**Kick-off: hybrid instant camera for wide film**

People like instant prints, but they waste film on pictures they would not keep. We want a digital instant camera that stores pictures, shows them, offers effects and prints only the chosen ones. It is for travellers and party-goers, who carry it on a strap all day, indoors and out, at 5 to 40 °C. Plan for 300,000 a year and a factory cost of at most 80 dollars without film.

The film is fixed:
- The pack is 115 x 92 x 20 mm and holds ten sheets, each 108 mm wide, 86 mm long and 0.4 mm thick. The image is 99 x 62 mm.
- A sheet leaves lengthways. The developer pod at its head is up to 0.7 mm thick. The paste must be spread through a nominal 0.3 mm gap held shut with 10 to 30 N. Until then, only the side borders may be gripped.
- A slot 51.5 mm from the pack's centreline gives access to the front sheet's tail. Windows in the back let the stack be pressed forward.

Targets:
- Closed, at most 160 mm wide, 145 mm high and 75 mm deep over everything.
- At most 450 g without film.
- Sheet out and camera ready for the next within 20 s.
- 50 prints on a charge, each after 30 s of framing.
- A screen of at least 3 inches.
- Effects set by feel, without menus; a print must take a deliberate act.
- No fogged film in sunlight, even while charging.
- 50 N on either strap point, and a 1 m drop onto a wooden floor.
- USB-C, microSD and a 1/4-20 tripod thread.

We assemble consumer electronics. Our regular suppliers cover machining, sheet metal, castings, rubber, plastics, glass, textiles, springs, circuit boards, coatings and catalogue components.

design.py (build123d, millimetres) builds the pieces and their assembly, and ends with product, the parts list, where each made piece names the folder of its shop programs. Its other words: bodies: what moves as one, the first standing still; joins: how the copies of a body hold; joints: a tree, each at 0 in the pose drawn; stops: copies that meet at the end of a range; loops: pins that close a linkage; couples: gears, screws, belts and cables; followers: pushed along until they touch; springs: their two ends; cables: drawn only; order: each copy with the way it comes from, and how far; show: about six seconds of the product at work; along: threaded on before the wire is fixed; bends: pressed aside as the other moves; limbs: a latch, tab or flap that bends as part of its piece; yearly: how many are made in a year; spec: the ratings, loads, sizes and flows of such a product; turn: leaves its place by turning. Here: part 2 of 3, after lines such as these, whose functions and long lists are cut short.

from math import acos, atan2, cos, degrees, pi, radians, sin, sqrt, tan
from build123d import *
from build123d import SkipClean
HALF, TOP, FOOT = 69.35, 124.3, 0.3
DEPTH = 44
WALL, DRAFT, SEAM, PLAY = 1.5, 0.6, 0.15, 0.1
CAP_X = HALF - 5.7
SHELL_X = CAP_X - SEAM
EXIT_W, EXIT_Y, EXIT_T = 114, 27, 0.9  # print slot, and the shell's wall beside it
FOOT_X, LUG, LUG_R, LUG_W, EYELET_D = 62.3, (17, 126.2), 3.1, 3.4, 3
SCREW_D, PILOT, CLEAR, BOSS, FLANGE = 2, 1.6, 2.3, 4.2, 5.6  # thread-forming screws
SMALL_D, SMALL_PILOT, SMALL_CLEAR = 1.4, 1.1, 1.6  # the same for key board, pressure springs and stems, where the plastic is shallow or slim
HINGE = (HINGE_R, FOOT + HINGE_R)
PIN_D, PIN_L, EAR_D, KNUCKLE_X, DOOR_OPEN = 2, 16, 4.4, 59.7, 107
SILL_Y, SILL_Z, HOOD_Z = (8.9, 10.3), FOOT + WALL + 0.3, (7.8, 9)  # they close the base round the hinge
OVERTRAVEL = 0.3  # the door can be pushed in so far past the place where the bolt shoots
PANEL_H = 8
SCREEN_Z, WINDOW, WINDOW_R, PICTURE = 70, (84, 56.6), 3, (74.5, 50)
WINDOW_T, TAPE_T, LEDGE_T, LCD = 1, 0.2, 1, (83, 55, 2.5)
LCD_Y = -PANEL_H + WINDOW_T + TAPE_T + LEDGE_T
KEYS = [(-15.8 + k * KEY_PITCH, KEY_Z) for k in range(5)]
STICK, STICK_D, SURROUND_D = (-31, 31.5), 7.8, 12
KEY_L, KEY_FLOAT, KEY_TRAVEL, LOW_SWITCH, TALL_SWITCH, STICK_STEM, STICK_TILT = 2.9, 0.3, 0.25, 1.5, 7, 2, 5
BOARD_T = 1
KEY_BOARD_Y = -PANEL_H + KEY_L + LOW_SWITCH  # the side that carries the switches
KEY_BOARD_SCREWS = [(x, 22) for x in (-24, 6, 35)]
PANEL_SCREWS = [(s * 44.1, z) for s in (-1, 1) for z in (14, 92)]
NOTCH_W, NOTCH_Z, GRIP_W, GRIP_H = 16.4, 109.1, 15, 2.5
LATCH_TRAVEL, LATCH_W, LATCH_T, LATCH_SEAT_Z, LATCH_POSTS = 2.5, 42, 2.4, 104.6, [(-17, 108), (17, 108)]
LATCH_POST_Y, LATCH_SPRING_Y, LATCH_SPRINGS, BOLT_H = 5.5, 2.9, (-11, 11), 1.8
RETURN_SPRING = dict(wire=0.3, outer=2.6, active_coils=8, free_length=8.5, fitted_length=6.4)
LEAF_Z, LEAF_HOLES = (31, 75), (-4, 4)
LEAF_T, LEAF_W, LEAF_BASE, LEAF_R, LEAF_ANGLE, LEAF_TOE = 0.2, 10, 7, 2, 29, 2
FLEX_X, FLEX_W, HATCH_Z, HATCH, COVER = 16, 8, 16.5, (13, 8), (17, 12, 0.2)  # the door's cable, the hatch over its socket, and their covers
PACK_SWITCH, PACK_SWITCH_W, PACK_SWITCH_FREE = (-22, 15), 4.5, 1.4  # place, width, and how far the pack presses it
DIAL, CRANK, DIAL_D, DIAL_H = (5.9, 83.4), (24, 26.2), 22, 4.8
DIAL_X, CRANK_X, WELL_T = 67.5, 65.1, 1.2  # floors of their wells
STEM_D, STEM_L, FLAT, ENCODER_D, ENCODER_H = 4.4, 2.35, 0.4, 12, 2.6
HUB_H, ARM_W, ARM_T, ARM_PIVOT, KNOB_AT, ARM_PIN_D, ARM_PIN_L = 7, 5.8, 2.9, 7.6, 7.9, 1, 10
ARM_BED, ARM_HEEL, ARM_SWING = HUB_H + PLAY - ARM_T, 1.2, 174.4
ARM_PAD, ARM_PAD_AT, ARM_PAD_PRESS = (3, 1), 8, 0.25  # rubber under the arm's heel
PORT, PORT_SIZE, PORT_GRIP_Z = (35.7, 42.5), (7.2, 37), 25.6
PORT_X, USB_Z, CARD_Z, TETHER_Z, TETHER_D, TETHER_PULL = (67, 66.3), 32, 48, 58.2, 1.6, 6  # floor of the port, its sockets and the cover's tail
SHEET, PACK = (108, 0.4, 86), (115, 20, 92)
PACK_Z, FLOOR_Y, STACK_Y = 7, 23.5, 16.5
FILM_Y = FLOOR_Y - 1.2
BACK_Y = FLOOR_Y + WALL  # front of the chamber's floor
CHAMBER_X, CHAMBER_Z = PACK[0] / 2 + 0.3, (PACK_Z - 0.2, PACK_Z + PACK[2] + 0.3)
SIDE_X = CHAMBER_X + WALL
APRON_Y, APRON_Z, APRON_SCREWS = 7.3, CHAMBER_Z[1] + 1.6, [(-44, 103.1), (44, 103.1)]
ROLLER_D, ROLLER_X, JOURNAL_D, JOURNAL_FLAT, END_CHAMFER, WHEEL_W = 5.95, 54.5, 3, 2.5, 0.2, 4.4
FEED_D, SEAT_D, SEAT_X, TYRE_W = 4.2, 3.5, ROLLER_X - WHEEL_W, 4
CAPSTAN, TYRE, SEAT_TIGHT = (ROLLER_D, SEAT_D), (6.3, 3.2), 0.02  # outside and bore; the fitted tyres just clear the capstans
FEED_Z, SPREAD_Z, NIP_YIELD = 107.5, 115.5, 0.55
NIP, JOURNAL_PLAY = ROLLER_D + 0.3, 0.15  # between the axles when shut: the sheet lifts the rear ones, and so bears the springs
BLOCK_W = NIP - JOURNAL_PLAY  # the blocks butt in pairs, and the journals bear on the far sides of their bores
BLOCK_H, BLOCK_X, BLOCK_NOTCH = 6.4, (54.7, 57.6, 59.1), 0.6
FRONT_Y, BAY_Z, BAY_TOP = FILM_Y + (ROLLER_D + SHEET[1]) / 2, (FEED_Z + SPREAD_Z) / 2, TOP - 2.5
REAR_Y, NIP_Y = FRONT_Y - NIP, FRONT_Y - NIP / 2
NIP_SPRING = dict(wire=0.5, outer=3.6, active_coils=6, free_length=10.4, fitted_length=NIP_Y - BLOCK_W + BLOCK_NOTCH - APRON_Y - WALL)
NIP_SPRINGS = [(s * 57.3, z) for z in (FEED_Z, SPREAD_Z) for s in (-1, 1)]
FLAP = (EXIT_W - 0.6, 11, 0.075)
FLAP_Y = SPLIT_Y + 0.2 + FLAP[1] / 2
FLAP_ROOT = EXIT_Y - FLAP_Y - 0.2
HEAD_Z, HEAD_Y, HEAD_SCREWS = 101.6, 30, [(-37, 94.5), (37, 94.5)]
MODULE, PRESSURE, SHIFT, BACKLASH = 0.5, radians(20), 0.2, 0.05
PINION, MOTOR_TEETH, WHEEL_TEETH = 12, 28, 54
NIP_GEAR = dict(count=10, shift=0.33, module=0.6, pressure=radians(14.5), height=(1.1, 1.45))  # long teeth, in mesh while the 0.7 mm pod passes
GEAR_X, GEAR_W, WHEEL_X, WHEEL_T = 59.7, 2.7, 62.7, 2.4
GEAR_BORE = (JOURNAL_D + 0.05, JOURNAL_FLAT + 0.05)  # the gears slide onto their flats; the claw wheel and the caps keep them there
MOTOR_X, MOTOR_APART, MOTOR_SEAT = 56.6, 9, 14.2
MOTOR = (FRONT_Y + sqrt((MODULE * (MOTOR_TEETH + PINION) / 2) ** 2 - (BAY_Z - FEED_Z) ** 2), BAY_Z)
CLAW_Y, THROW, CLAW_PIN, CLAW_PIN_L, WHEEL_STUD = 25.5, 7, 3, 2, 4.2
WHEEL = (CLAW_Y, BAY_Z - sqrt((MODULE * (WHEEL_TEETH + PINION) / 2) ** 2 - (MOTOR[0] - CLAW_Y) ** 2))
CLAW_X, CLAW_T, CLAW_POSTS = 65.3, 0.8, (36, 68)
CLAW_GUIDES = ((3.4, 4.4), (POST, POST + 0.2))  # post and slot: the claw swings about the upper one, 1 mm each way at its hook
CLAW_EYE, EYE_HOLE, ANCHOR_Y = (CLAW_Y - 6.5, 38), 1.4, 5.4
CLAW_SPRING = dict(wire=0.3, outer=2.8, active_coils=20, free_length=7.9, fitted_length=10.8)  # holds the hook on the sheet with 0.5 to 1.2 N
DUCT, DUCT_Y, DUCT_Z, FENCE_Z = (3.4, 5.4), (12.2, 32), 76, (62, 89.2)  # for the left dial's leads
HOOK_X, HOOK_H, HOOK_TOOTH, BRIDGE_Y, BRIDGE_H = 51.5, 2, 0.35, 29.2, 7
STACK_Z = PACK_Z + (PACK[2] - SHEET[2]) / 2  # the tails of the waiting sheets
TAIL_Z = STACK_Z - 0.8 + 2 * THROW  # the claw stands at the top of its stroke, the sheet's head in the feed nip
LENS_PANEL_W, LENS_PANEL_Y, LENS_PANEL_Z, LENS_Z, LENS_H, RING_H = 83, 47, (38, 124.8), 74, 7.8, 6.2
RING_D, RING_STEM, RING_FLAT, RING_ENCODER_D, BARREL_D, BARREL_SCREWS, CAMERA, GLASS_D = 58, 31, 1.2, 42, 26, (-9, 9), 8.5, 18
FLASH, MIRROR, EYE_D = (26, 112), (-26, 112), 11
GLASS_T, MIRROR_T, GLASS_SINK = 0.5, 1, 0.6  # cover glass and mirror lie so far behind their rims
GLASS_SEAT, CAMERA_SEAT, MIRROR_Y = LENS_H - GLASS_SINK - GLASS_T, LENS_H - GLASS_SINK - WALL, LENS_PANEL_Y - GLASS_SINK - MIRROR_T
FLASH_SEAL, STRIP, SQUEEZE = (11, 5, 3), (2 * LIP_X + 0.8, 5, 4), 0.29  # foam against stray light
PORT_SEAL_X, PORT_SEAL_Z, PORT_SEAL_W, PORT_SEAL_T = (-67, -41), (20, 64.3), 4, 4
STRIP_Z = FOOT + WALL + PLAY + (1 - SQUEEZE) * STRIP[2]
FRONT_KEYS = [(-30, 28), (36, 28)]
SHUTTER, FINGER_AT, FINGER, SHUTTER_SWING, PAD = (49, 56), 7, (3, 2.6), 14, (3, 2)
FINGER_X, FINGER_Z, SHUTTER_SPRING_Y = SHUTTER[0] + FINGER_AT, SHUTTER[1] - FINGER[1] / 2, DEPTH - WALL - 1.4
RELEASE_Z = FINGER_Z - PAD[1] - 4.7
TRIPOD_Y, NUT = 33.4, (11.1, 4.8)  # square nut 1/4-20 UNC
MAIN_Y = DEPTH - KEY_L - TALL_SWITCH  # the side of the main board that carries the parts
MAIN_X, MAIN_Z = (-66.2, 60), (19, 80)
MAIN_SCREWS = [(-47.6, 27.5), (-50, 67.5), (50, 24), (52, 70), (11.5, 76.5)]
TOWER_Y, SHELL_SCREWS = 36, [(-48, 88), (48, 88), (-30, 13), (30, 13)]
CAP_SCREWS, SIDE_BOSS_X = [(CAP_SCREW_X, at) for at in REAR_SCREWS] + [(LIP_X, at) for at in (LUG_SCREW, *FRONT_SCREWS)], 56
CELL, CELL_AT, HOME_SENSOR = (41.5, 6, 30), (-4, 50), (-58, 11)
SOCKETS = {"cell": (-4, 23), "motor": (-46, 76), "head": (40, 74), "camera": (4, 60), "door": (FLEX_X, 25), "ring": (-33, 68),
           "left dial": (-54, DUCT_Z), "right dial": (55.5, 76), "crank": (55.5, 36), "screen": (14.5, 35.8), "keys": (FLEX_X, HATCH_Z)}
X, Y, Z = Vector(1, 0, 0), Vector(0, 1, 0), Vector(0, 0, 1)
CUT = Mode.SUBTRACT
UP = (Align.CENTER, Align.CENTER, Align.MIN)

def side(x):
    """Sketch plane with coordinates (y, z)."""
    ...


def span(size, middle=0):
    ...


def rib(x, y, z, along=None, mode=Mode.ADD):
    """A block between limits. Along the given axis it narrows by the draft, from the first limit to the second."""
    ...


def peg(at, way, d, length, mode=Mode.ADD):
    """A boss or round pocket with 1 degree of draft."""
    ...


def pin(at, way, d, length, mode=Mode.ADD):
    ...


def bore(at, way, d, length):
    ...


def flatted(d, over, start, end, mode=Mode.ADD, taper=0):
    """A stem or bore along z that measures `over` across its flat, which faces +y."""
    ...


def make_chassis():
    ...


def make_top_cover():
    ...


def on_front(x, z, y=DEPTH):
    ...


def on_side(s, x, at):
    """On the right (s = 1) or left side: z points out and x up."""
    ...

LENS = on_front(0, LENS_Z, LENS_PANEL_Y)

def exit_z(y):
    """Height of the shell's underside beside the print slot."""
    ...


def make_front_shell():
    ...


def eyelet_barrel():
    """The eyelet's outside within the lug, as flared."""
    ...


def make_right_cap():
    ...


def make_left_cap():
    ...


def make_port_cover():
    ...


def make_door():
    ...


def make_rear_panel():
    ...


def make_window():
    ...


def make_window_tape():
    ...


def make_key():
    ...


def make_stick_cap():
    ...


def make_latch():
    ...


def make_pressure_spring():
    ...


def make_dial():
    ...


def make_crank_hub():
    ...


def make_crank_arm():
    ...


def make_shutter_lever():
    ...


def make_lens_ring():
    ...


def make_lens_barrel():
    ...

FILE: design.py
def make_flash_window():
    with BuildPart() as window:
        pin((0, 0, -WALL), Z, EYE_D, WALL)
        with Locations(Plane((0, 0, -WALL), z_dir=-Z)):  # light pipe down to the LED
            Cone(2.2, 1.6, LENS_PANEL_Y - MAIN_Y - WALL - 2.5, align=UP)
    return window.part


def make_flash_seal():
    return sleeve(*FLASH_SEAL)


def make_light_strip():  # seals the base from cap to cap, and grips the door's cable
    return make_slab(*STRIP)

def port_seal_outline():
    (mouth, back), (low, high), w = PORT_SEAL_X, PORT_SEAL_Z, PORT_SEAL_W
    return [(mouth, low), (back, low), (back, high), (mouth, high), (mouth, high - w), (back - w, high - w), (back - w, low + w), (mouth, low + w)]


def make_port_seal():  # a foam wall round the two sockets keeps their daylight from the film
    with BuildPart() as seal:
        with BuildSketch():
            Polygon(*port_seal_outline(), align=None)
        extrude(amount=PORT_SEAL_T)
    return seal.part


def make_cable_cover():  # black adhesive film over the door's hatch, and under the cable at the hinge
    return make_slab(*COVER)


# ---------------------------------------------------------------- printer

def teeth(start, width, count, shift, module=MODULE, pressure=PRESSURE, height=(1, 1.25)):
    """A row of involute teeth; the first points along +x. `height`: addendum and dedendum, in modules."""
    pitch = module * count / 2
    base, root, tip = pitch * cos(pressure), pitch - module * (height[1] - shift), pitch + module * (height[0] + shift)
    roll = lambda r: tan(acos(min(base / r, 1))) - acos(min(base / r, 1))
    half = lambda r: (pi / 2 + 2 * shift * tan(pressure) - BACKLASH / module) / count + roll(pitch) - roll(r)
    flank = lambda r, s: (r * cos(half(r)), s * r * sin(half(r)))
    low = max(base, root + 0.02)
    with BuildSketch() as tooth:
        with BuildLine():
            Polyline(flank(low, 1), flank(root - 0.2, 1), flank(root - 0.2, -1), flank(low, -1))
            for s in (-1, 1):
                ThreePointArc(flank(low, s), flank(0.6 * low + 0.4 * tip, s), flank(tip, s))
            Line(flank(tip, 1), flank(tip, -1))
        make_face()
    with BuildSketch(Plane.XY.offset(start)) as row:
        Circle(root)
        with PolarLocations(0, count):
            add(tooth.sketch)
    extrude(row.sketch, width)


def make_roller_gear():
    with BuildPart() as gear:
        teeth(0, GEAR_W, PINION, SHIFT)
        flatted(*GEAR_BORE, 0, GEAR_W, CUT)
    return gear.part

def make_nip_gear():
    with BuildPart() as gear:
        teeth(0, GEAR_W, **NIP_GEAR)
        flatted(*GEAR_BORE, 0, GEAR_W, CUT)
    return gear.part


def make_motor_gear():
    with BuildPart() as gear:
        teeth(0, GEAR_W, MOTOR_TEETH, -SHIFT)
        teeth(GEAR_W, GEAR_W, PINION, SHIFT)
        flatted(*(size + PLAY for size in GEAR_BORE), 0, 2 * GEAR_W, CUT, DRAFT)
    return gear.part


def make_claw_wheel():
    with BuildPart() as wheel:
        teeth(0, WHEEL_T, WHEEL_TEETH, -SHIFT)
        peg((0, 0, 0), -Z, 8, WHEEL_X - SIDE_X - PLAY)
        pin((THROW, 0, WHEEL_T), Z, CLAW_PIN, CLAW_PIN_L)
        bore((0, 0, WHEEL_T), -Z, FLANGE + 0.4, WHEEL_T - 0.9)
        peg((0, 0, SIDE_X + PLAY - WHEEL_X), Z, WHEEL_STUD + 0.25, 5, CUT)
    return wheel.part


def claw_plate():
    """Outline (y, z) of the claw's long plate and the ends of its three slots, each with its width."""
    yoke, low, (left, eye) = WHEEL[1] + THROW, TAIL_Z - HOOK_H, CLAW_EYE
    right, bend, edge = CLAW_Y + 3.7, BRIDGE_Y - CLAW_T, THROW + 4
    outline = [(left, low), (bend, low), (bend, low + BRIDGE_H + 2), (right, low + BRIDGE_H + 4), (right, yoke - 3.6),
               (CLAW_Y + edge, yoke - 3.6), (CLAW_Y + edge, yoke + 3.6), (CLAW_Y - edge, yoke + 3.6), (CLAW_Y - edge, yoke - 3.6), (left, yoke - 3.6),
               (left, eye + 4), (left - 2, eye + 2), (left - 2, eye - 2), (left, eye - 4)]
    slots = [((CLAW_Y - THROW - 0.4, yoke), (CLAW_Y + THROW + 0.4, yoke), CLAW_PIN + 0.25)]
    return outline, slots + [((CLAW_Y, z - 0.4), (CLAW_Y, z + 2 * THROW + 0.4), slot) for z, (_, slot) in zip(CLAW_POSTS, CLAW_GUIDES)]


def claw_hook():
    """Outline (y, z) of the hook. The spring holds its land on the front sheet's border, so that the tooth takes one tail only; its ramp slips past the next."""
    low, land = TAIL_Z - HOOK_H, FILM_Y + SHEET[1] / 2
    tip = land - HOOK_TOOTH
    return [(BRIDGE_Y, low), (BRIDGE_Y, low + BRIDGE_H), (BACK_Y + 2, low + BRIDGE_H), (BACK_Y + 2, TAIL_Z + 2.4), (land + 0.8, TAIL_Z + 2.4), (land, TAIL_Z + 1.6),
            (land, TAIL_Z), (tip, TAIL_Z), (tip, TAIL_Z - 0.5), (tip + 1.2, low)]


def make_claw():
    outline, slots = claw_plate()
    low, edge = TAIL_Z - HOOK_H, BRIDGE_Y - CLAW_T
    with BuildPart() as claw:
        with BuildSketch(side(-CLAW_X)):
            Polygon(*outline, align=None)
            for a, b, w in slots:
                SlotCenterPoint((Vector(a) + Vector(b)) / 2, b, w, mode=CUT)
            with Locations(CLAW_EYE):
                Circle(EYE_HOLE / 2, mode=CUT)
        extrude(amount=-CLAW_T)
        with BuildSketch(side(-HOOK_X)):
            Polygon(*[(min(y, edge), z) for y, z in claw_hook()], align=None)
        extrude(amount=CLAW_T / 2, both=True)
        with BuildSketch(Plane.XY.offset(low)):  # the bridge between them
            with BuildLine():
                a, b, y = -CLAW_X - CLAW_T / 2, -HOOK_X, BRIDGE_Y + CLAW_T / 2
                FilletPolyline((a, edge - 1), (a, y), (b, y), (b, edge - 1), radius=1.5 * CLAW_T)
            trace(line_width=CLAW_T)
        extrude(amount=BRIDGE_H)
    return claw.part


def shaft(steps, geared):
    """`steps`: diameter and half length, from the journals inward. Each end in `geared` (1 or -1) stands out, with a flat."""
    low, high = (s * (GEAR_X + GEAR_W if s in geared else BLOCK_X[2]) for s in (-1, 1))
    with BuildPart() as part:
        pin((0, 0, low), Z, JOURNAL_D, high - low)
        chamfer(part.edges().filter_by(GeomType.CIRCLE), END_CHAMFER)
        for d, x in steps:
            Cylinder(d / 2, 2 * x)
        for s in geared:
            rib(span(JOURNAL_D), (JOURNAL_FLAT - JOURNAL_D / 2, JOURNAL_D), (s * GEAR_X, s * (GEAR_X + GEAR_W)), mode=CUT)
    return part.part


ROLLER_SHAPE = [(ROLLER_D, ROLLER_X)], (1, -1)
FEED_SHAPE = [(SEAT_D + SEAT_TIGHT, ROLLER_X), (FEED_D, SEAT_X)], (1,)  # wheels and tyres pass the journals freely, and stop at a shoulder


def make_spreading_roller():
    return shaft(*ROLLER_SHAPE)


def make_feed_shaft():
    return shaft(*FEED_SHAPE)


def sleeve(outer, inner, length):
    with BuildPart() as part:
        pin((0, 0, 0), Z, outer, length)
        bore((0, 0, 0), Z, inner, length)
    return part.part


def make_capstan_wheel():  # its rim is finely knurled, and drawn plain
    with BuildPart() as wheel:
        add(sleeve(*CAPSTAN, WHEEL_W))
        chamfer(wheel.edges().group_by(Axis.Z)[-1].sort_by(SortBy.RADIUS)[0], END_CHAMFER)
    return wheel.part


def make_pinch_tyre():  # 70 Shore A, stretched onto its seat; it idles on the sheet
    return sleeve(*TYRE, TYRE_W)


def make_bearing_block():
    inner, wall, outer = (x - BLOCK_X[0] for x in BLOCK_X)
    with BuildPart() as block:
        rib(span(SPREAD_Z - FEED_Z - 0.3), span(BLOCK_W), (inner, wall))
        rib(span(BLOCK_H), span(BLOCK_W), (wall, outer))
        bore((0, 0, 0), Z, JOURNAL_D + JOURNAL_PLAY, outer)  # greased
        for s in (-1, 1):  # seat for the spring, either way round
            rib(span(NIP_SPRING["outer"] + 0.3), (s * (BLOCK_W / 2 - BLOCK_NOTCH), s * BLOCK_W), (0, outer), mode=CUT)
    return block.part


def make_exit_flap():  # shades the exit slot
    with BuildPart() as flap:
        with BuildSketch():
            RectangleRounded(*FLAP[:2], 0.5)
        extrude(amount=-FLAP[2])
    return flap.part


def make_coil(spring):
    return sleeve(spring["outer"], spring["outer"] - 2 * spring["wire"], spring["fitted_length"])


def make_return_spring():
    return make_coil(RETURN_SPRING)


def make_nip_spring():
    return make_coil(NIP_SPRING)


def make_claw_spring():  # its loops, over the anchor and through the claw's eye, are not drawn
    return make_coil(CLAW_SPRING)


def board(outline, screws, hole):
    """A bare board, seen from the side that carries its parts."""
    with BuildPart() as part:
        with BuildSketch() as sketch:
            Polygon(*outline, align=None)
            fillet(sketch.vertices(), 1)
            with Locations(*screws):
                Circle(hole / 2, mode=CUT)
        extrude(amount=BOARD_T)
    return part.part


KEY_OUTLINE = [(-40, 11), (40, 11), (40, 40.5), (-40, 40.5)]
MAIN_OUTLINE = [(MAIN_X[0], PACK_Z), (-52, PACK_Z), (-52, MAIN_Z[0]), (MAIN_X[1], MAIN_Z[0]), (MAIN_X[1], MAIN_Z[1]), (FLASH[0] + 7, MAIN_Z[1]),
                (FLASH[0] + 7, FLASH[1] + 6), (FLASH[0] - 11, FLASH[1] + 6), (FLASH[0] - 11, MAIN_Z[1]), (-58.5, MAIN_Z[1]), (-58.5, DUCT_Z - 4), (MAIN_X[0], DUCT_Z - 4)]


def make_key_board():
    return board(KEY_OUTLINE, KEY_BOARD_SCREWS, SMALL_CLEAR)


def make_main_board():
    return board([(x, -z) for x, z in MAIN_OUTLINE], [(x, -z) for x, z in MAIN_SCREWS], CLEAR)


# ---------------------------------------------------------------- bought parts

def make_screw(d, length, head_d, head_h, point):
    with BuildPart() as screw:
        with BuildSketch(Plane.XZ):
            Polygon((0, -length), (max(d / 2 - point / 2, 0.2), -length), (d / 2, point - length), (d / 2, 0), (head_d / 2, 0), (head_d / 2, 0.4 * head_h), (0.6 * d, head_h), (0, head_h), align=None)
        revolve(axis=Axis.Z)
        with Locations((0, 0, head_h)), PolarLocations(0, 2, 0, 180):
            Box(d, 0.2 * d, head_h, mode=CUT)
    return screw.part


def make_dowel(d, length):
    with BuildPart() as dowel:
        pin((0, 0, 0), Z, d, length)
        chamfer(dowel.edges().filter_by(GeomType.CIRCLE), d / 10)
    return dowel.part


def make_crank_pin():  # its knurl grips the arm, and its smooth ends turn in the hub
    with BuildPart() as hinge_pin:
        add(make_dowel(ARM_PIN_D, ARM_PIN_L))
        pin((0, 0, (ARM_PIN_L - ARM_W) / 2), Z, ARM_PIN_D + 0.06, ARM_W)
    return hinge_pin.part


def make_slab(w, h, t):
    with BuildPart() as slab:
        Box(w, h, t, align=UP)
    return slab.part


def make_disc(d, t):
    with BuildPart() as disc:
        Cylinder(d / 2, t, align=UP)
    return disc.part


def make_pad(d, t):
    with BuildPart() as pad:
        Cone(d / 2 - 0.25, d / 2, t, align=(Align.CENTER, Align.CENTER, Align.MAX))
    return pad.part


def make_eyelet():
    with BuildPart() as eyelet:
        pin((0, 0, 0), -Z, EYELET_D + 0.7, 0.7)
        fillet(eyelet.edges().group_by(Axis.Z)[0], 0.5)
        add(eyelet_barrel())
        bore((0, 0, -1), Z, EYELET_D - 0.7, LUG_W + 1)
    return eyelet.part


def make_tripod_nut():
    with BuildPart() as nut:
        Box(NUT[0], NUT[0], NUT[1], align=UP)
        bore((0, 0, 0), Z, 6.35, NUT[1])
    return nut.part


def make_encoder(d, stem):
    with BuildPart() as body:
        add(sleeve(d, stem + 2.6, ENCODER_H))
        with PolarLocations(d / 2 - 1.3, 2, -45, 180):
            Cylinder(0.75, 2)
        with Locations((1.3 - d / 2, 0)), GridLocations(0, 1.5, 1, 3):
            Box(0.3, 0.6, 4.6)
    return body.part


def make_rotor(stem, flat, play):
    with BuildPart() as rotor:
        pin((0, 0, PLAY), Z, stem + 2.5, ENCODER_H - PLAY)
        flatted(stem + play, stem - flat + play, 0, ENCODER_H, CUT)
    return rotor.part


def make_switch(w, body_h, plunger_d, over_legs=0):
    with BuildPart() as body:
        Box(w, w, body_h, align=UP)
        if over_legs:
            with GridLocations(0, 4.5, 1, 2):
                Box(over_legs, 0.7, 0.3, align=UP)
        bore((0, 0, 0.2), Z, plunger_d + 0.1, body_h)
    return body.part


def make_plunger(d, low, high):
    return Pos(0, 0, low) * make_disc(d, high - low)


def make_stick_stem():
    with BuildPart() as stem:
        Sphere(0.75)
        rib(span(STICK_STEM), span(STICK_STEM), (0, 4))
    return stem.part


def make_motor():
    with BuildPart() as motor:  # N20 gear motor
        rib(span(12), span(10), (-9, 0))
        with BuildSketch(Plane.XY.offset(-9)):
            Circle(6)
            Rectangle(13, 10, mode=Mode.INTERSECT)
        extrude(amount=-15)
        pin((0, 0, 0), Z, 4, 0.8)
        bore((0, 0, -2), Z, JOURNAL_D + 0.06, 3)
        for x in span(MOTOR_APART):
            bore((x, 0, 0), -Z, 1.6, 2)
            rib(span(0.4, x), span(1.8), (-26, -24))
        rib(span(12), span(10), (-27, -26))  # the encoder's board and magnet
        pin((0, 0, -27), -Z, 1, 2)
        pin((0, 0, -29), -Z, 7.6, 3)
    return motor.part


def make_motor_shaft():
    with BuildPart() as part:
        pin((0, 0, -1.9), Z, JOURNAL_D, 11.9)
        rib(span(JOURNAL_D), (JOURNAL_FLAT - JOURNAL_D / 2, JOURNAL_D), (1, 10), mode=CUT)
    return part.part


def make_exposure_head():
    with BuildPart() as head:
        rib(span(106), (FILM_Y + 0.9, HEAD_Y), span(4.2, HEAD_Z))
        rib(span(82), (HEAD_Y, HEAD_Y + 1), (HEAD_SCREWS[0][1] - 3, HEAD_Z + 2.1))
        rib(span(101), (FILM_Y, FILM_Y + 1.2), span(1, HEAD_Z), mode=CUT)  # lens line
        for x, z in HEAD_SCREWS:
            bore((x, HEAD_Y, z), Y, CLEAR, 1)
    return head.part


def make_camera_module():
    with BuildPart() as module:
        rib(span(CAMERA), span(CAMERA), (-5, 0))
        pin((0, 0, 0), Z, 6, 0.8)
    return module.part


def make_usb_socket():  # the mouths of both sockets lie at z = 0
    with BuildPart() as receptacle:
        for w, h, depth, mode in ((8.94, 3.2, 7.3, Mode.ADD), (8.34, 2.6, 6.3, CUT)):
            with BuildSketch():
                RectangleRounded(w, h, h / 2 - 0.1)
            extrude(amount=-depth, mode=mode)
        rib(span(6.7), span(0.7), (-6.5, -0.8))  # tongue
    return receptacle.part


def make_card_socket():
    with BuildPart() as holder:
        rib(span(14), span(1.8), (-15, 0))
        rib(span(13.6), span(1.4), (-14.8, 0), mode=CUT)
    return holder.part


def make_film_pack():
    top = PACK_Z + PACK[2]
    with BuildPart() as pack:
        rib(span(PACK[0]), (FLOOR_Y - PACK[1], FLOOR_Y), (PACK_Z, top))
        rib(span(SHEET[0] + 1), span(SHEET[1] + 0.1, FILM_Y), (STACK_Z, top), mode=CUT)  # the front sheet's way
        rib(span(100), (FILM_Y, FLOOR_Y), (PACK_Z + 8, top - 20), mode=CUT)
        rib(span(2.2, -HOOK_X), (FILM_Y - 1, FLOOR_Y), (PACK_Z, TAIL_Z + 3), mode=CUT)
        for z in LEAF_Z:
            rib(span(80), (0, STACK_Y), span(18, z), mode=CUT)
    return pack.part


def meshed(turn, count, centre, other_count, other):
    """The turn at which a gear at `other` meshes with one at `centre`."""
    way = degrees(atan2(other[0] - centre[0], other[1] - centre[1]))
    return way + 180 - (180 - (way - turn) * count) / other_count


AXLES = {"capstan": (FRONT_Y, FEED_Z), "pinch": (REAR_Y, FEED_Z), "front roller": (FRONT_Y, SPREAD_Z), "rear roller": (REAR_Y, SPREAD_Z)}
DRIVEN, SPREADING = ("capstan", "front roller"), ("front roller", "rear roller")
TURN = {"motor": meshed(0, WHEEL_TEETH, WHEEL, PINION, MOTOR)}
TURN |= {name: meshed(TURN["motor"], MOTOR_TEETH, MOTOR, PINION, AXLES[name]) for name in DRIVEN}
TURN |= {"pinch": 0, "rear roller": meshed(TURN["front roller"], NIP_GEAR["count"], AXLES["front roller"], NIP_GEAR["count"], AXLES["rear roller"])}
WELLS = [on_side(-1, DIAL_X, DIAL), on_side(1, DIAL_X, DIAL), on_side(1, CRANK_X, CRANK)]
ARM_AT = WELLS[2] * Pos(0, -ARM_PIVOT, ARM_BED + ARM_HEEL)
CLAW_SPRING_AT = Vector(-CLAW_X - CLAW_T / 2, ANCHOR_Y + 0.8, CLAW_EYE[1])
DETECT = on_front(*PACK_SWITCH, KEY_BOARD_Y + BOARD_T)  # it closes when the door is shut on a pack
STICK_PIVOT = (STICK[0], KEY_BOARD_Y - 1, STICK[1])
RELEASE = Pos(FINGER_X - 0.6, MAIN_Y + 2.25, RELEASE_Z)  # the two-stage switch lies on its side under the lever's finger, whose rubber pad takes up the overtravel


def on_rear(x, z, y):
    return Location(Plane((x, y, z), X, -Y))


def on_axle(name, x):
    return on_side(-1, x, AXLES.get(name, MOTOR)) * Rot(Z=TURN[name])


if __name__ == "__main__":
    screw, flanged = make_screw(SCREW_D, 6, 3.8, 1.66, 1.6), make_screw(SCREW_D, 4, FLANGE, 1.2, 0.4)
    small_screw, short_screw = (make_screw(SMALL_D, length, 2.7, 1.16, 1.12) for length in (4, 3))
    motor_screw, hinge_pin, eyelet = make_screw(1.6, 3, 3.2, 1.3, 0.2), make_dowel(PIN_D, PIN_L), make_eyelet()
    key, dial, leaf, coil, nip_coil = make_key(), make_dial(), make_pressure_spring(), make_return_spring(), make_nip_spring()
    roller, feed, gear, block, wheel, tyre = make_spreading_roller(), make_feed_shaft(), make_roller_gear(), make_bearing_block(), make_capstan_wheel(), make_pinch_tyre()
    nip_gear, cable_cover, stem_screw = make_nip_gear(), make_cable_cover(), make_screw(SMALL_D, 4, FLANGE, 1.2, 0.4)
    encoder, rotor = make_encoder(ENCODER_D, STEM_D), make_rotor(STEM_D, FLAT, PLAY)
    low_switch, low_plunger = make_switch(5.2, 0.9, 2), make_plunger(2, 0.2 + KEY_TRAVEL, LOW_SWITCH)
    tall_switch, tall_plunger = make_switch(6, 3.5, 3.5, 9), make_plunger(3.5, 0.2 + KEY_TRAVEL, TALL_SWITCH)
    assembly = Compound(children=[
        make_chassis(),  # Chassis-1
        make_top_cover(),  # Top cover-1
        make_front_shell(),  # Front shell-1
        make_left_cap(),  # Left cap-1
        make_right_cap(),  # Right cap-1
        *[on_side(s, CAP_X, LUG) * eyelet for s in (-1, 1)],  # Strap eyelet
        on_side(-1, HALF, PORT) * make_port_cover(),  # Port cover-1
        Pos(0, TRIPOD_Y, FOOT + WALL + 0.3) * make_tripod_nut(),  # Tripod nut-1
        *[on_rear(x, z, APRON_Y) * screw for x, z in APRON_SCREWS],  # Cover screw
        *[on_rear(x, z, TOWER_Y - WALL) * screw for x, z in SHELL_SCREWS],  # Shell screw
        *[on_side(s, x + WALL, at) * screw for s in (-1, 1) for x, at in CAP_SCREWS],  # Cap screw
        make_door(),  # Door-1
        *[on_side(s, SHELL_X - PIN_L, HINGE) * hinge_pin for s in (-1, 1)],  # Hinge pin
        make_rear_panel(),  # Rear panel-1
        *[on_front(x, z, WALL) * screw for x, z in PANEL_SCREWS],  # Panel screw
        on_rear(0, SCREEN_Z, WINDOW_T - PANEL_H) * make_window(),  # Window-1
        on_rear(0, SCREEN_Z, WINDOW_T + TAPE_T - PANEL_H) * make_window_tape(),  # Window tape-1
        on_front(0, SCREEN_Z, LCD_Y) * make_slab(*LCD),  # Screen-1
        on_rear(0, 0, KEY_BOARD_Y + BOARD_T) * make_key_board(),  # Key board-1
        *[on_front(x, z, KEY_BOARD_Y + BOARD_T) * small_screw for x, z in KEY_BOARD_SCREWS],  # Key board screw
        *[on_rear(x, z, -PANEL_H) * key for x, z in KEYS],  # Key
        *[on_front(x, z) * key for x, z in FRONT_KEYS],  # Key
        *[on_rear(x, z, KEY_BOARD_Y) * low_switch for x, z in KEYS],  # Key switch

        *[on_rear(x, z, KEY_BOARD_Y) * low_plunger for x, z in KEYS],  # Key plunger
        on_rear(*STICK, KEY_BOARD_Y) * make_switch(7.5, 1.85, 3.2),  # Stick switch-1
        on_rear(*STICK, STICK_PIVOT[1]) * make_stick_stem(),  # Stick stem-1
        on_rear(*STICK, -PANEL_H) * make_stick_cap(),  # Stick cap-1
        DETECT * make_switch(PACK_SWITCH_W, 3.8, 1.8),  # Pack switch-1

        DETECT * make_plunger(1.8, 0.8, FLOOR_Y - PACK[1] - DETECT.position.Y),  # Pack plunger-1
        on_front(FLEX_X, HATCH_Z, WALL) * cable_cover,  # Cable cover-1
        Pos(FLEX_X, SILL_Y[1] + STRIP[1] - COVER[1] / 2, STRIP_Z - COVER[2]) * cable_cover,  # Cable cover-2
        make_latch(),  # Latch-1
        *[on_front(x, z, LATCH_POST_Y) * flanged for x, z in LATCH_POSTS],  # Latch screw
        *[Pos(x, LATCH_SPRING_Y, LATCH_SEAT_Z) * coil for x in LATCH_SPRINGS],  # Return spring
        *[on_front(0, z, WALL) * leaf for z in LEAF_Z],  # Pressure spring
        *[on_front(x, z, WALL + LEAF_T) * short_screw for z in LEAF_Z for x in LEAF_HOLES],  # Spring screw
        *[place * encoder for place in WELLS],  # Encoder
        *[place * rotor for place in WELLS],  # Encoder rotor
        *[place * dial for place in WELLS[:2]],  # Dial
        WELLS[2] * make_crank_hub(),  # Crank hub-1
        WELLS[2] * make_crank_arm(),  # Crank arm-1
        ARM_AT * Rot(Y=90) * Pos(Z=-ARM_PIN_L / 2) * make_crank_pin(),  # Crank pin-1
        WELLS[2] * Pos(0, -ARM_PAD_AT, ARM_BED + ARM_PAD_PRESS - ARM_PAD[1]) * Rot(X=180) * make_pad(*ARM_PAD),  # Crank pad-1
        *[place * Pos(Z=-STEM_L) * Rot(X=180) * stem_screw for place in (*WELLS, on_front(*SHUTTER))],  # Stem screw
        on_front(*SHUTTER) * make_shutter_lever(),  # Shutter lever-1
        Pos(FINGER_X, SHUTTER_SPRING_Y, FINGER_Z - RETURN_SPRING["fitted_length"]) * coil,  # Return spring-3
        Pos(FINGER_X, RELEASE.position.Y, FINGER_Z) * make_pad(*PAD),  # Release pad-1
        RELEASE * make_switch(4.5, 2.8, 1.8),  # Release switch-1
        RELEASE * make_plunger(1.8, 0.8, 3.8),  # Release plunger-1
        *[on_front(x, z, MAIN_Y) * tall_switch for x, z in FRONT_KEYS],  # Front switch
        *[on_front(x, z, MAIN_Y) * tall_plunger for x, z in FRONT_KEYS],  # Front plunger
        LENS * make_encoder(RING_ENCODER_D, RING_STEM),  # Ring encoder-1
        LENS * make_rotor(RING_STEM, RING_FLAT, 0.3),  # Ring rotor-1
        LENS * make_lens_ring(),  # Lens ring-1
        LENS * make_lens_barrel(),  # Lens barrel-1
        *[on_rear(x, LENS_Z, LENS_PANEL_Y - WALL) * screw for x in BARREL_SCREWS],  # Barrel screw
        LENS * Pos(Z=CAMERA_SEAT) * make_camera_module(),  # Camera module-1
        LENS * Pos(Z=GLASS_SEAT) * make_disc(GLASS_D, GLASS_T),  # Cover glass-1
        on_front(*FLASH, LENS_PANEL_Y) * make_flash_window(),  # Flash window-1
        on_side(-1, PORT_X[0], (MAIN_Y + 1.6, USB_Z)) * make_usb_socket(),  # USB socket-1
        on_side(-1, -MAIN_X[0], (MAIN_Y + 0.9, CARD_Z)) * make_card_socket(),  # Card socket-1
        on_front(*FLASH, MAIN_Y) * make_flash_seal(),  # Flash seal-1
        Pos(0, SILL_Y[1] + STRIP[1] / 2, STRIP_Z - STRIP[2]) * make_light_strip(),  # Light strip-1
        on_rear(0, 0, MAIN_Y + PORT_SEAL_T) * make_port_seal(),  # Port seal-1
        on_front(*MIRROR, MIRROR_Y) * make_disc(EYE_D, MIRROR_T),  # Mirror-1
        on_front(0, 0, MAIN_Y - BOARD_T) * make_main_board(),  # Main board-1
        *[on_front(x, z, MAIN_Y) * screw for x, z in MAIN_SCREWS],  # Board screw
        on_front(*CELL_AT, BACK_Y) * make_slab(CELL[0], CELL[2], CELL[1]),  # Cell-1
        make_exposure_head(),  # Exposure head-1
        *[on_front(x, z, HEAD_Y + 1) * screw for x, z in HEAD_SCREWS],  # Head screw
        on_side(-1, MOTOR_X, MOTOR) * make_motor(),  # Motor-1
        on_axle("motor", MOTOR_X) * make_motor_shaft(),  # Motor shaft-1
        *[on_side(-1, MOTOR_X + 1.6, (MOTOR[0], z)) * motor_screw for z in span(MOTOR_APART, BAY_Z)],  # Motor screw
        on_axle("motor", GEAR_X) * make_motor_gear(),  # Motor gear-1
        on_side(-1, WHEEL_X, WHEEL) * make_claw_wheel(),  # Claw wheel-1
        on_side(-1, WHEEL_X + 1, WHEEL) * flanged,  # Wheel screw-1
        make_claw(),  # Claw-1
        *[on_side(-1, CLAW_X + CLAW_T + PLAY, (CLAW_Y, z)) * flanged for z in CLAW_POSTS],  # Claw screw
        Location(Plane(CLAW_SPRING_AT, X, Y)) * make_claw_spring(),  # Claw spring-1
        *[on_axle(name, 0) * feed for name in ("capstan", "pinch")],  # Feed shaft
        *[on_side(s, ROLLER_X, AXLES["capstan"]) * Rot(X=180) * wheel for s in (-1, 1)],  # Capstan wheel
        *[on_side(s, SEAT_X, AXLES["pinch"]) * tyre for s in (-1, 1)],  # Pinch tyre
        *[on_axle(name, 0) * roller for name in SPREADING],  # Spreading roller
        *[on_axle(name, GEAR_X) * gear for name in DRIVEN],  # Roller gear
        *[on_axle(name, -GEAR_X - GEAR_W) * nip_gear for name in SPREADING],  # Nip gear
        *[on_side(s, BLOCK_X[0], (y, z)) * block for z in (FEED_Z, SPREAD_Z) for y in span(-BLOCK_W, NIP_Y) for s in (-1, 1)],  # Bearing block
        *[on_front(x, z, APRON_Y + WALL) * nip_coil for x, z in NIP_SPRINGS],  # Nip spring
        Pos(0, FLAP_Y, exit_z(FLAP_Y)) * Rot(X=-DRAFT) * make_exit_flap(),  # Exit flap-1
        make_film_pack(),  # Film pack-1
        Pos(0, FILM_Y, TAIL_Z) * make_slab(*SHEET),  # Film sheet-1
    ])


def made(name, material, finish, **more):
    return {name: {"folder": name.lower().replace(" ", "_"), "material": material, "finish": finish, **more}}


def bought(names, what, material=None, finish=None, grams=None, **more):
    more |= {"material": material, "finish": finish, "grams": grams} if material else {}
    return {name: {"bought": what, **more} for name in names.split(", ")}


def copies(name, *numbers):
    return [f"{name}-{k}" for k in numbers]


def joint(name, kind, on, at, axis, limits=None, **more):
    return {"name": name, "type": kind, "on": on, "moves": name, "at": list(at), "axis": list(axis), **({"range": limits} if limits else {}), **more}


def put(names, way=None, travel=30, **more):
    return {"put": names.split(", ") if isinstance(names, str) else names, **({"from": list(way), "travel": travel} if way else {}), **more}


def group(name, way, *steps, **more):
    return [{"group": name, "steps": list(steps)}, put("@" + name, way, 60, **more)]


def cable(d, finish, *points):
    """Through points (x, y, z) of the frame, or (x, y, z, body)."""
    at = [Vector(p[:3]) for p in points]
    ways = [(at[min(k + 1, len(at) - 1)] - at[max(k - 1, 0)]).normalized() for k in range(len(at))]
    return {"d": d, "finish": finish, "through": [[p[3] if len(p) > 3 else "frame", list(p[:3]), list(way)] for p, way in zip(points, ways)]}


def socket(name, way, reach=2):
    """A point in front of a socket of the main board, whose mouth faces `way`."""
    return tuple(Vector(SOCKETS[name][0], MAIN_Y + 1.2, SOCKETS[name][1]) + way * reach)


def leads(ends, via, name, way):
    """A wire from each of the terminals `ends` to a socket."""
    across = Y.cross(way)
    return [cable(0.6, colour, tuple(end), *[tuple(Vector(p) + across * (k - (len(ends) - 1) / 2)) for p in (*via, socket(name, way, 4.5), socket(name, way))])
            for k, (end, colour) in enumerate(zip(ends, ("red plastic", "black plastic", "white plastic", "blue plastic", "yellow plastic")))]


def ribbon(cores, *points):
    """A flat cable, whose cores lie side by side along x."""
    return [cable(0.6, FLEX, *[(x + 0.6 * (k - (cores - 1) / 2), *rest) for x, *rest in points]) for k in range(cores)]


def encoder_pins(place, d=ENCODER_D):
    return [(place * Pos(1.3 - d / 2, y, -2.2)).position for y in (-1.5, 0, 1.5)]


def thread(male, d, pitch, x, length):
    return {"male": male, "d": d, "pitch": pitch, "from": [x, 0, 0], "to": [x, 0, length]}


BLACK, GREY, METALLIC, FLEX = "#1c1c1e plastic", "#77777b paint", "#8c8c8f paint", "#c8781e plastic"
DOOR_RANGE = [-degrees(OVERTRAVEL / (CHAMBER_Z[1] + WALL - HINGE[1])), DOOR_OPEN]
FEED = radians(ROLLER_D / 2) * MOTOR_TEETH / PINION  # the sheet's travel in one degree of the motor
AT_FLAP = (exit_z(FILM_Y) - PLAY - TAIL_Z - SHEET[2]) / FEED  # here the sheet's head begins to lift the flap
EJECTED = (SPREAD_Z + ROLLER_D / 2 - TAIL_Z) / FEED  # and here its tail has left the rollers
MOTOR_NAME = "12 mm gear motor with D shaft and encoder, 3 V 0.5 W, 15 rpm, 0.08 N m"
FIVE, FOUR = range(1, 6), range(1, 5)
SPRUNG = {"pinch": "feed nip", "rear roller": "nip"}  # each rear axle yields on blocks and springs of its own

product = {
    "name": "Hybrid instant camera",
    "yearly": 300000,
    "pieces": {
        **made("Chassis", "PC-ABS", BLACK), **made("Top cover", "PC-ABS", BLACK), **made("Front shell", "PC-ABS", BLACK), **made("Door", "PC-ABS", BLACK),
        **made("Left cap", "PC-ABS", GREY), **made("Right cap", "PC-ABS", GREY), **made("Rear panel", "PC-ABS", GREY), **made("Port cover", "TPE", "#77777b plastic"),
        **made("Window", "acrylic", "clear"), **made("Window tape", "PET", "#18181c plastic"), **made("Key", "ABS", METALLIC), **made("Stick cap", "ABS", METALLIC),
        **made("Latch", "acetal (POM)", "#28282b plastic"), **made("Pressure spring", "stainless spring steel 301", "stainless steel", flexible=True),
        **made("Return spring", "spring steel", "steel"), **made("Nip spring", "spring steel", "steel"), **made("Claw spring", "spring steel", "steel"),
        **made("Dial", "ABS", METALLIC), **made("Crank hub", "ABS", METALLIC), **made("Crank arm", "zinc", METALLIC), **made("Shutter lever", "ABS", METALLIC),
        **made("Lens ring", "ABS", METALLIC), **made("Lens barrel", "PC-ABS", BLACK), **made("Flash window", "acrylic", "clear"),
        **made("Spreading roller", "stainless steel 303", "stainless steel"), **made("Feed shaft", "stainless steel 303", "stainless steel"),
        **made("Capstan wheel", "brass C360", "brass"), **made("Pinch tyre", "rubber EPDM", "black rubber"),
        **made("Bearing block", "acetal (POM)", "black plastic"), **made("Roller gear", "PA6-GF30", "black plastic"), **made("Motor gear", "zinc", "zinc"),
        **made("Nip gear", "PA6-GF30", "black plastic"), **made("Port seal", "foam", "black foam"), **made("Cable cover", "PET", "black plastic", flexible=True),
        **made("Claw wheel", "PA6-GF30", "black plastic"), **made("Claw", "stainless steel 304", "stainless steel"), **made("Exit flap", "PET", "black plastic", flexible=True),
        **made("Flash seal", "foam", "black foam"), **made("Light strip", "foam", "black foam"), **made("Main board", "FR4", "green"), **made("Key board", "FR4", "black"),
        **bought("Cover screw, Shell screw, Cap screw, Panel screw, Barrel screw, Board screw, Head screw", "TAPPING 2x6"),
        **bought("Key board screw", "TAPPING 1.4x4"), **bought("Spring screw", "TAPPING 1.4x3"), **bought("Release pad", "FOOT 3x2"), **bought("Crank pad", "FOOT 3x1"),
        **bought("Latch screw, Wheel screw, Claw screw", "flanged thread-forming screw 2 x 4, cross recess", "steel", "zinc steel", 0.2, threads=[thread(True, SCREW_D, -0.6, 0, -4)]),
        **bought("Stem screw", "flanged thread-forming screw 1.4 x 4, cross recess", "steel", "zinc steel", 0.2, threads=[thread(True, SMALL_D, -0.45, 0, -4)]),
        **bought("Motor screw", "ISO7045 M1.6x3"),  # with a thread-locking patch; all other screws are locked by the thread that they form
        **bought("Hinge pin", "hardened dowel pin 2 m6 x 16, steel, ISO 8734", "hardened steel, 60 HRC", "ground steel", 0.39),
        **bought("Crank pin", "knurled hinge pin 1 x 10, knurled at its middle, stainless steel", "stainless steel", "stainless steel", 0.06),
        **bought("Strap eyelet", "eyelet 3 x 3.4, nickel-plated brass", "brass", "nickel", 0.1, set=True),
        **bought("Tripod nut", "square nut 1/4-20 UNC", "steel", "zinc steel", 3.4, threads=[thread(False, 6.35, 1.27, 0, NUT[1])]),
        **bought("Screen", "TFT LCD module 3.5 inch, 480 x 320, 3.3 V 0.3 W, with backlight", "glass", "#333335 plastic", 24),
        **bought("Key switch, Key plunger", "low-profile tactile switch 5.2 x 5.2 x 1.5, 1.6 N", "pa6", "black plastic", 0.02),
        **bought("Front switch, Front plunger", "gull-wing tactile switch 6 x 6, 7 high, 1.6 N", "pa6", "black plastic", 0.15),
        **bought("Release switch, Release plunger", "two-stage side-push tactile switch 4.5 x 4.5, 1 N and 2.6 N", "pa6", "black plastic", 0.05),
        **bought("USB socket", "USB-C receptacle, 16 contacts, 8.94 x 7.3 x 3.2, surface mount", "stainless steel", "stainless steel", 0.5),
        **bought("Card socket", "push-push microSD socket 14 x 15 x 1.8, surface mount", "stainless steel", "stainless steel", 0.7),
        **bought("Pack switch, Pack plunger", "detector switch 4.5 x 4.5, 7.5 high, 2 mm travel, 0.3 N, surface mount", "pa6", "black plastic", 0.05),
        **bought("Stick switch, Stick stem", "five-way navigation switch 7.5 x 7.5 x 5, surface mount", "pa6", "black plastic", 0.1),
        **bought("Encoder, Encoder rotor", "hollow-shaft rotary encoder 12 mm, 20 detents, with leads and plug", "pa6", "black plastic", 0.3),
        **bought("Ring encoder, Ring rotor", "ring-type rotary encoder 42 mm, 30 detents, with leads and plug", "pa6", "black plastic", 2),
        **bought("Camera module", "autofocus camera module 1/3 inch, 16 MP, f/2.4, JPEG on SPI, 3.3 V 0.3 W", "pc", "black plastic", 1),
        **bought("Cover glass", "coated cover glass 18 x 0.5", "glass", "clear", 0.3), **bought("Mirror", "selfie mirror 11 x 1", "glass", "chrome", 0.2),
        **bought("Cell", "lithium polymer pouch cell 603040, 3.7 V, 700 mAh, with protection board and thermistor", "foil pouch, lithium polymer", "silver foil", 14.4),
        **bought("Exposure head", "RGB line exposure head, 1260 dots on 100.8 mm, 3.3 V 0.3 W", "pc", "black plastic", 12),
        **bought("Motor", MOTOR_NAME, "steel", "zinc steel", 11.4, threads=[thread(False, 1.6, 0.35, x, -1.5) for x in span(MOTOR_APART)]),
        **bought("Motor shaft", MOTOR_NAME, "steel", "steel", 0.6),
        **bought("Film pack", "wide instant film pack, 10 sheets", "ps", "black plastic", 90, prop=True),
        **bought("Film sheet", "wide instant film sheet 108 x 86", "pet", "white plastic", 4, flexible=True),
    },

    "bodies": {
        "frame": ["Chassis-1"],
        "door": ["Door-1", "Rear panel-1", "Window-1", "Window tape-1", "Screen-1", "Key board-1", "Stick switch-1", "Pack switch-1", "Cable cover-1", *copies("Panel screw", *FOUR), *copies("Key board screw", 1, 2, 3),
                 *copies("Key switch", *FIVE), *copies("Latch screw", 1, 2), *copies("Pressure spring", 1, 2), *copies("Spring screw", *FOUR), *copies("Return spring", 1, 2)],
        "latch": ["Latch-1"], "pack switch": ["Pack plunger-1"],
        **{f"key {k}": [f"Key-{k}", f"Key plunger-{k}"] for k in FIVE},
        "print key": ["Key-6", "Front plunger-1"], "power key": ["Key-7", "Front plunger-2"],
        "stick": ["Stick stem-1", "Stick cap-1"],
        "left dial": ["Dial-1", "Encoder rotor-1", "Stem screw-1"], "right dial": ["Dial-2", "Encoder rotor-2", "Stem screw-2"],
        "crank": ["Crank hub-1", "Encoder rotor-3", "Stem screw-3", "Crank pad-1"], "crank arm": ["Crank arm-1", "Crank pin-1"],
        "shutter": ["Shutter lever-1", "Stem screw-4", "Release pad-1"], "release": ["Release plunger-1"],
        "lens ring": ["Lens ring-1", "Ring rotor-1"], "port cover": ["Port cover-1"],
        "motor": ["Motor shaft-1", "Motor gear-1"], "claw wheel": ["Claw wheel-1"], "claw": ["Claw-1"], "feed nip": copies("Bearing block", 3, 4), "nip": copies("Bearing block", 7, 8),
        "capstan": ["Feed shaft-1", "Roller gear-1", *copies("Capstan wheel", 1, 2)], "pinch": ["Feed shaft-2", *copies("Pinch tyre", 1, 2)],
        "front roller": ["Spreading roller-1", "Roller gear-2", "Nip gear-1"], "rear roller": ["Spreading roller-2", "Nip gear-2"],
        "sheet": ["Film sheet-1"],
    },
    "joins": [
        ["Strap eyelet-1", "Left cap-1", "stake"], ["Strap eyelet-2", "Right cap-1", "stake"],
        # window, screen, pads, flap, covers, cell and foam are stuck on with adhesive film
        ["Window tape-1", "Rear panel-1", "glue"], ["Window-1", "Window tape-1", "glue"], ["Screen-1", "Rear panel-1", "glue"],
        *[[p, "Key board-1", "solder"] for p in (*copies("Key switch", *FIVE), "Stick switch-1", "Pack switch-1")],
        *[[p, "Main board-1", "solder"] for p in (*copies("Front switch", 1, 2), "Release switch-1", "USB socket-1", "Card socket-1")],
        ["Stick cap-1", "Stick stem-1", "glue"], ["Release pad-1", "Shutter lever-1", "glue"], ["Crank pin-1", "Crank arm-1", "press"], ["Crank pad-1", "Crank hub-1", "glue"],
        ["Encoder-1", "Left cap-1", "glue"], ["Encoder-2", "Right cap-1", "glue"], ["Encoder-3", "Right cap-1", "glue"], ["Ring encoder-1", "Front shell-1", "glue"],
        ["Camera module-1", "Lens barrel-1", "glue"], ["Cover glass-1", "Lens barrel-1", "glue"],
        *[[p, "Front shell-1", "glue"] for p in ("Flash window-1", "Mirror-1", "Exit flap-1")],
        ["Cell-1", "Chassis-1", "glue"], ["Light strip-1", "Chassis-1", "glue"], ["Flash seal-1", "Main board-1", "glue"], ["Port seal-1", "Main board-1", "glue"],
        ["Cable cover-1", "Door-1", "glue"], ["Cable cover-2", "Chassis-1", "glue"],
        *[[p, "Feed shaft-1", "press"] for p in copies("Capstan wheel", 1, 2)], *[[p, "Feed shaft-2", "press"] for p in copies("Pinch tyre", 1, 2)],  # the tyres are stretched on
    ],

    "joints": [
        joint("door", "hinge", "frame", (0, *HINGE), X, DOOR_RANGE, after={"latch": LATCH_TRAVEL}, holds_by=["Latch-1", "Top cover-1"], lifted=True),
        joint("latch", "slide", "door", (0, LATCH_SPRING_Y, NOTCH_Z), -Z, [0, LATCH_TRAVEL]),
        joint("pack switch", "slide", "door", DETECT.position, Y, [-0.6, PACK_SWITCH_FREE], after={"door": 20, "latch": LATCH_TRAVEL}),
        *[joint(f"key {k}", "slide", "door", (x, -PANEL_H, z), Y, [0, KEY_TRAVEL]) for k, (x, z) in enumerate(KEYS, 1)],
        *[joint(name, "slide", "frame", (x, DEPTH, z), -Y, [0, KEY_TRAVEL]) for name, (x, z) in zip(("print key", "power key"), FRONT_KEYS)],
        # the stick also pushes in, and its turn is only play
        joint("stick", "ball", "door", STICK_PIVOT, -Y, {"tilt": [-STICK_TILT, STICK_TILT], "lean": [-STICK_TILT, STICK_TILT], "turn": [-2, 2]}, holds_by=["Stick stem-1", "Stick switch-1"]),
        *[joint(name, "hinge", "frame", place.position, -X, holds_by=[f"Encoder rotor-{k}", f"Encoder-{k}"]) for k, (name, place) in enumerate(zip(("left dial", "right dial", "crank"), WELLS), 1)],
        joint("crank arm", "hinge", "crank", ARM_AT.position, Z, [0, ARM_SWING], holds_by=["Crank pad-1", "Crank arm-1"]),
        joint("shutter", "hinge", "frame", (SHUTTER[0], DEPTH, SHUTTER[1]), Y, [0, SHUTTER_SWING]),
        joint("release", "slide", "frame", RELEASE.position, -Z, [0, 0.6]),
        joint("lens ring", "hinge", "frame", LENS.position, Y, holds_by=["Ring rotor-1", "Ring encoder-1"]),
        joint("port cover", "turn-slide", "frame", (-HALF, PORT[0], TETHER_Z), -X, {"slide": [0, TETHER_PULL], "turn": [-120, 0]}, after={"port cover.slide": TETHER_PULL},
              holds_by=["Port cover-1", "Left cap-1"]),
        joint("motor", "hinge", "frame", (-MOTOR_X, *MOTOR), X),
        joint("claw wheel", "hinge", "frame", (-WHEEL_X, *WHEEL), X),
        joint("claw", "slide", "frame", (-CLAW_X, CLAW_Y, CLAW_POSTS[0]), -Z, [0, 2 * THROW]),
        *[joint(nip, "slide", "frame", (0, *AXLES[name]), -Y, [0, NIP_YIELD]) for name, nip in SPRUNG.items()],
        *[joint(name, "hinge", SPRUNG.get(name, "frame"), (0, *at), X) for name, at in AXLES.items()],
        joint("sheet", "slide", "frame", (0, FILM_Y, TAIL_Z), Z, [0, 99], comes_out=True),
    ],
    "stops": [
        *[{"joint": "door", "at": at, "between": ["Door-1", "Chassis-1"]} for at in DOOR_RANGE],
        *[{"joint": "crank arm", "at": at, "between": ["Crank arm-1", "Crank hub-1"]} for at in (0, ARM_SWING)],
        *[{"joint": "latch", "at": at, "between": ["Latch-1", "Door-1"]} for at in (0, LATCH_TRAVEL)],
        *[{"joint": "shutter", "at": at, "between": ["Shutter lever-1", "Front shell-1"]} for at in (0, SHUTTER_SWING)],
        *[{"joint": nip, "at": at, "between": [f"Bearing block-{k}", other]} for nip, k in (("feed nip", 3), ("nip", 7))
          for at, other in ((0, f"Bearing block-{k - 2}"), (NIP_YIELD, "Top cover-1"))],
    ],
    "loops": [{"between": ["claw", "claw wheel"], "type": "slot", "at": [-CLAW_X, CLAW_Y, WHEEL[1] + THROW], "axis": list(X), "along": list(Y)}],
    "couples": [
        {"follows": "claw wheel", "drive": "motor", "ratio": -PINION / WHEEL_TEETH, "between": ["Claw wheel-1", "Motor gear-1"]},
        {"follows": "capstan", "drive": "motor", "ratio": -MOTOR_TEETH / PINION, "between": ["Roller gear-1", "Motor gear-1"]},
        {"follows": "front roller", "drive": "motor", "ratio": -MOTOR_TEETH / PINION, "between": ["Roller gear-2", "Motor gear-1"]},
        {"follows": "rear roller", "drive": "front roller", "ratio": -1, "between": ["Nip gear-2", "Nip gear-1"]},
        # the claw brings each sheet from the pack to the capstans, and the spreading rollers draw out its last 8 mm
        {"follows": "sheet", "drive": "capstan", "friction": True, "ratio": -radians(ROLLER_D / 2), "between": ["Film sheet-1", "Capstan wheel-1"]},
        {"follows": "pinch", "drive": "sheet", "friction": True, "ratio": degrees(2 / TYRE[0]), "between": ["Pinch tyre-1", "Film sheet-1"]},
    ],
    "limbs": [{"name": "flap", "of": "Exit flap-1", "box": [[-HALF, -FLAP[1], -1], [HALF, FLAP_ROOT, 1]], "at": [0, FLAP_Y + FLAP_ROOT, exit_z(EXIT_Y)], "axis": list(-X), "range": [0, 55]}],
    "followers": [{"joint": name, "between": pair, "toward": -1} for name, pair in (
        ("release", ["Release plunger-1", "Release pad-1"]), ("feed nip", ["Pinch tyre-1", "Film sheet-1"]), ("nip", ["Spreading roller-2", "Film sheet-1"]),
        ("flap", ["Exit flap-1", "Film sheet-1"]))],
    "bends": [["Release pad-1", "Release plunger-1"]],
    "springs": [
        *[{"copy": f"Return spring-{k}", "from": ["door", [x, LATCH_SPRING_Y, LATCH_SEAT_Z]], "to": ["latch", [x, LATCH_SPRING_Y, LATCH_SEAT_Z + RETURN_SPRING["fitted_length"]]]} for k, x in enumerate(LATCH_SPRINGS, 1)],
        {"copy": "Return spring-3", "from": ["frame", [FINGER_X, SHUTTER_SPRING_Y, FINGER_Z - RETURN_SPRING["fitted_length"]]], "to": ["shutter", [FINGER_X, SHUTTER_SPRING_Y, FINGER_Z]]},
        *[{"copy": f"Nip spring-{k}", "from": ["frame", [x, APRON_Y + WALL, z]], "to": ["feed nip" if z == FEED_Z else "nip", [x, APRON_Y + WALL + NIP_SPRING["fitted_length"], z]]}
          for k, (x, z) in enumerate(NIP_SPRINGS, 1)],
        {"copy": "Claw spring-1", "from": ["frame", list(CLAW_SPRING_AT)], "to": ["claw", list(CLAW_SPRING_AT + Y * CLAW_SPRING["fitted_length"])]},
    ],
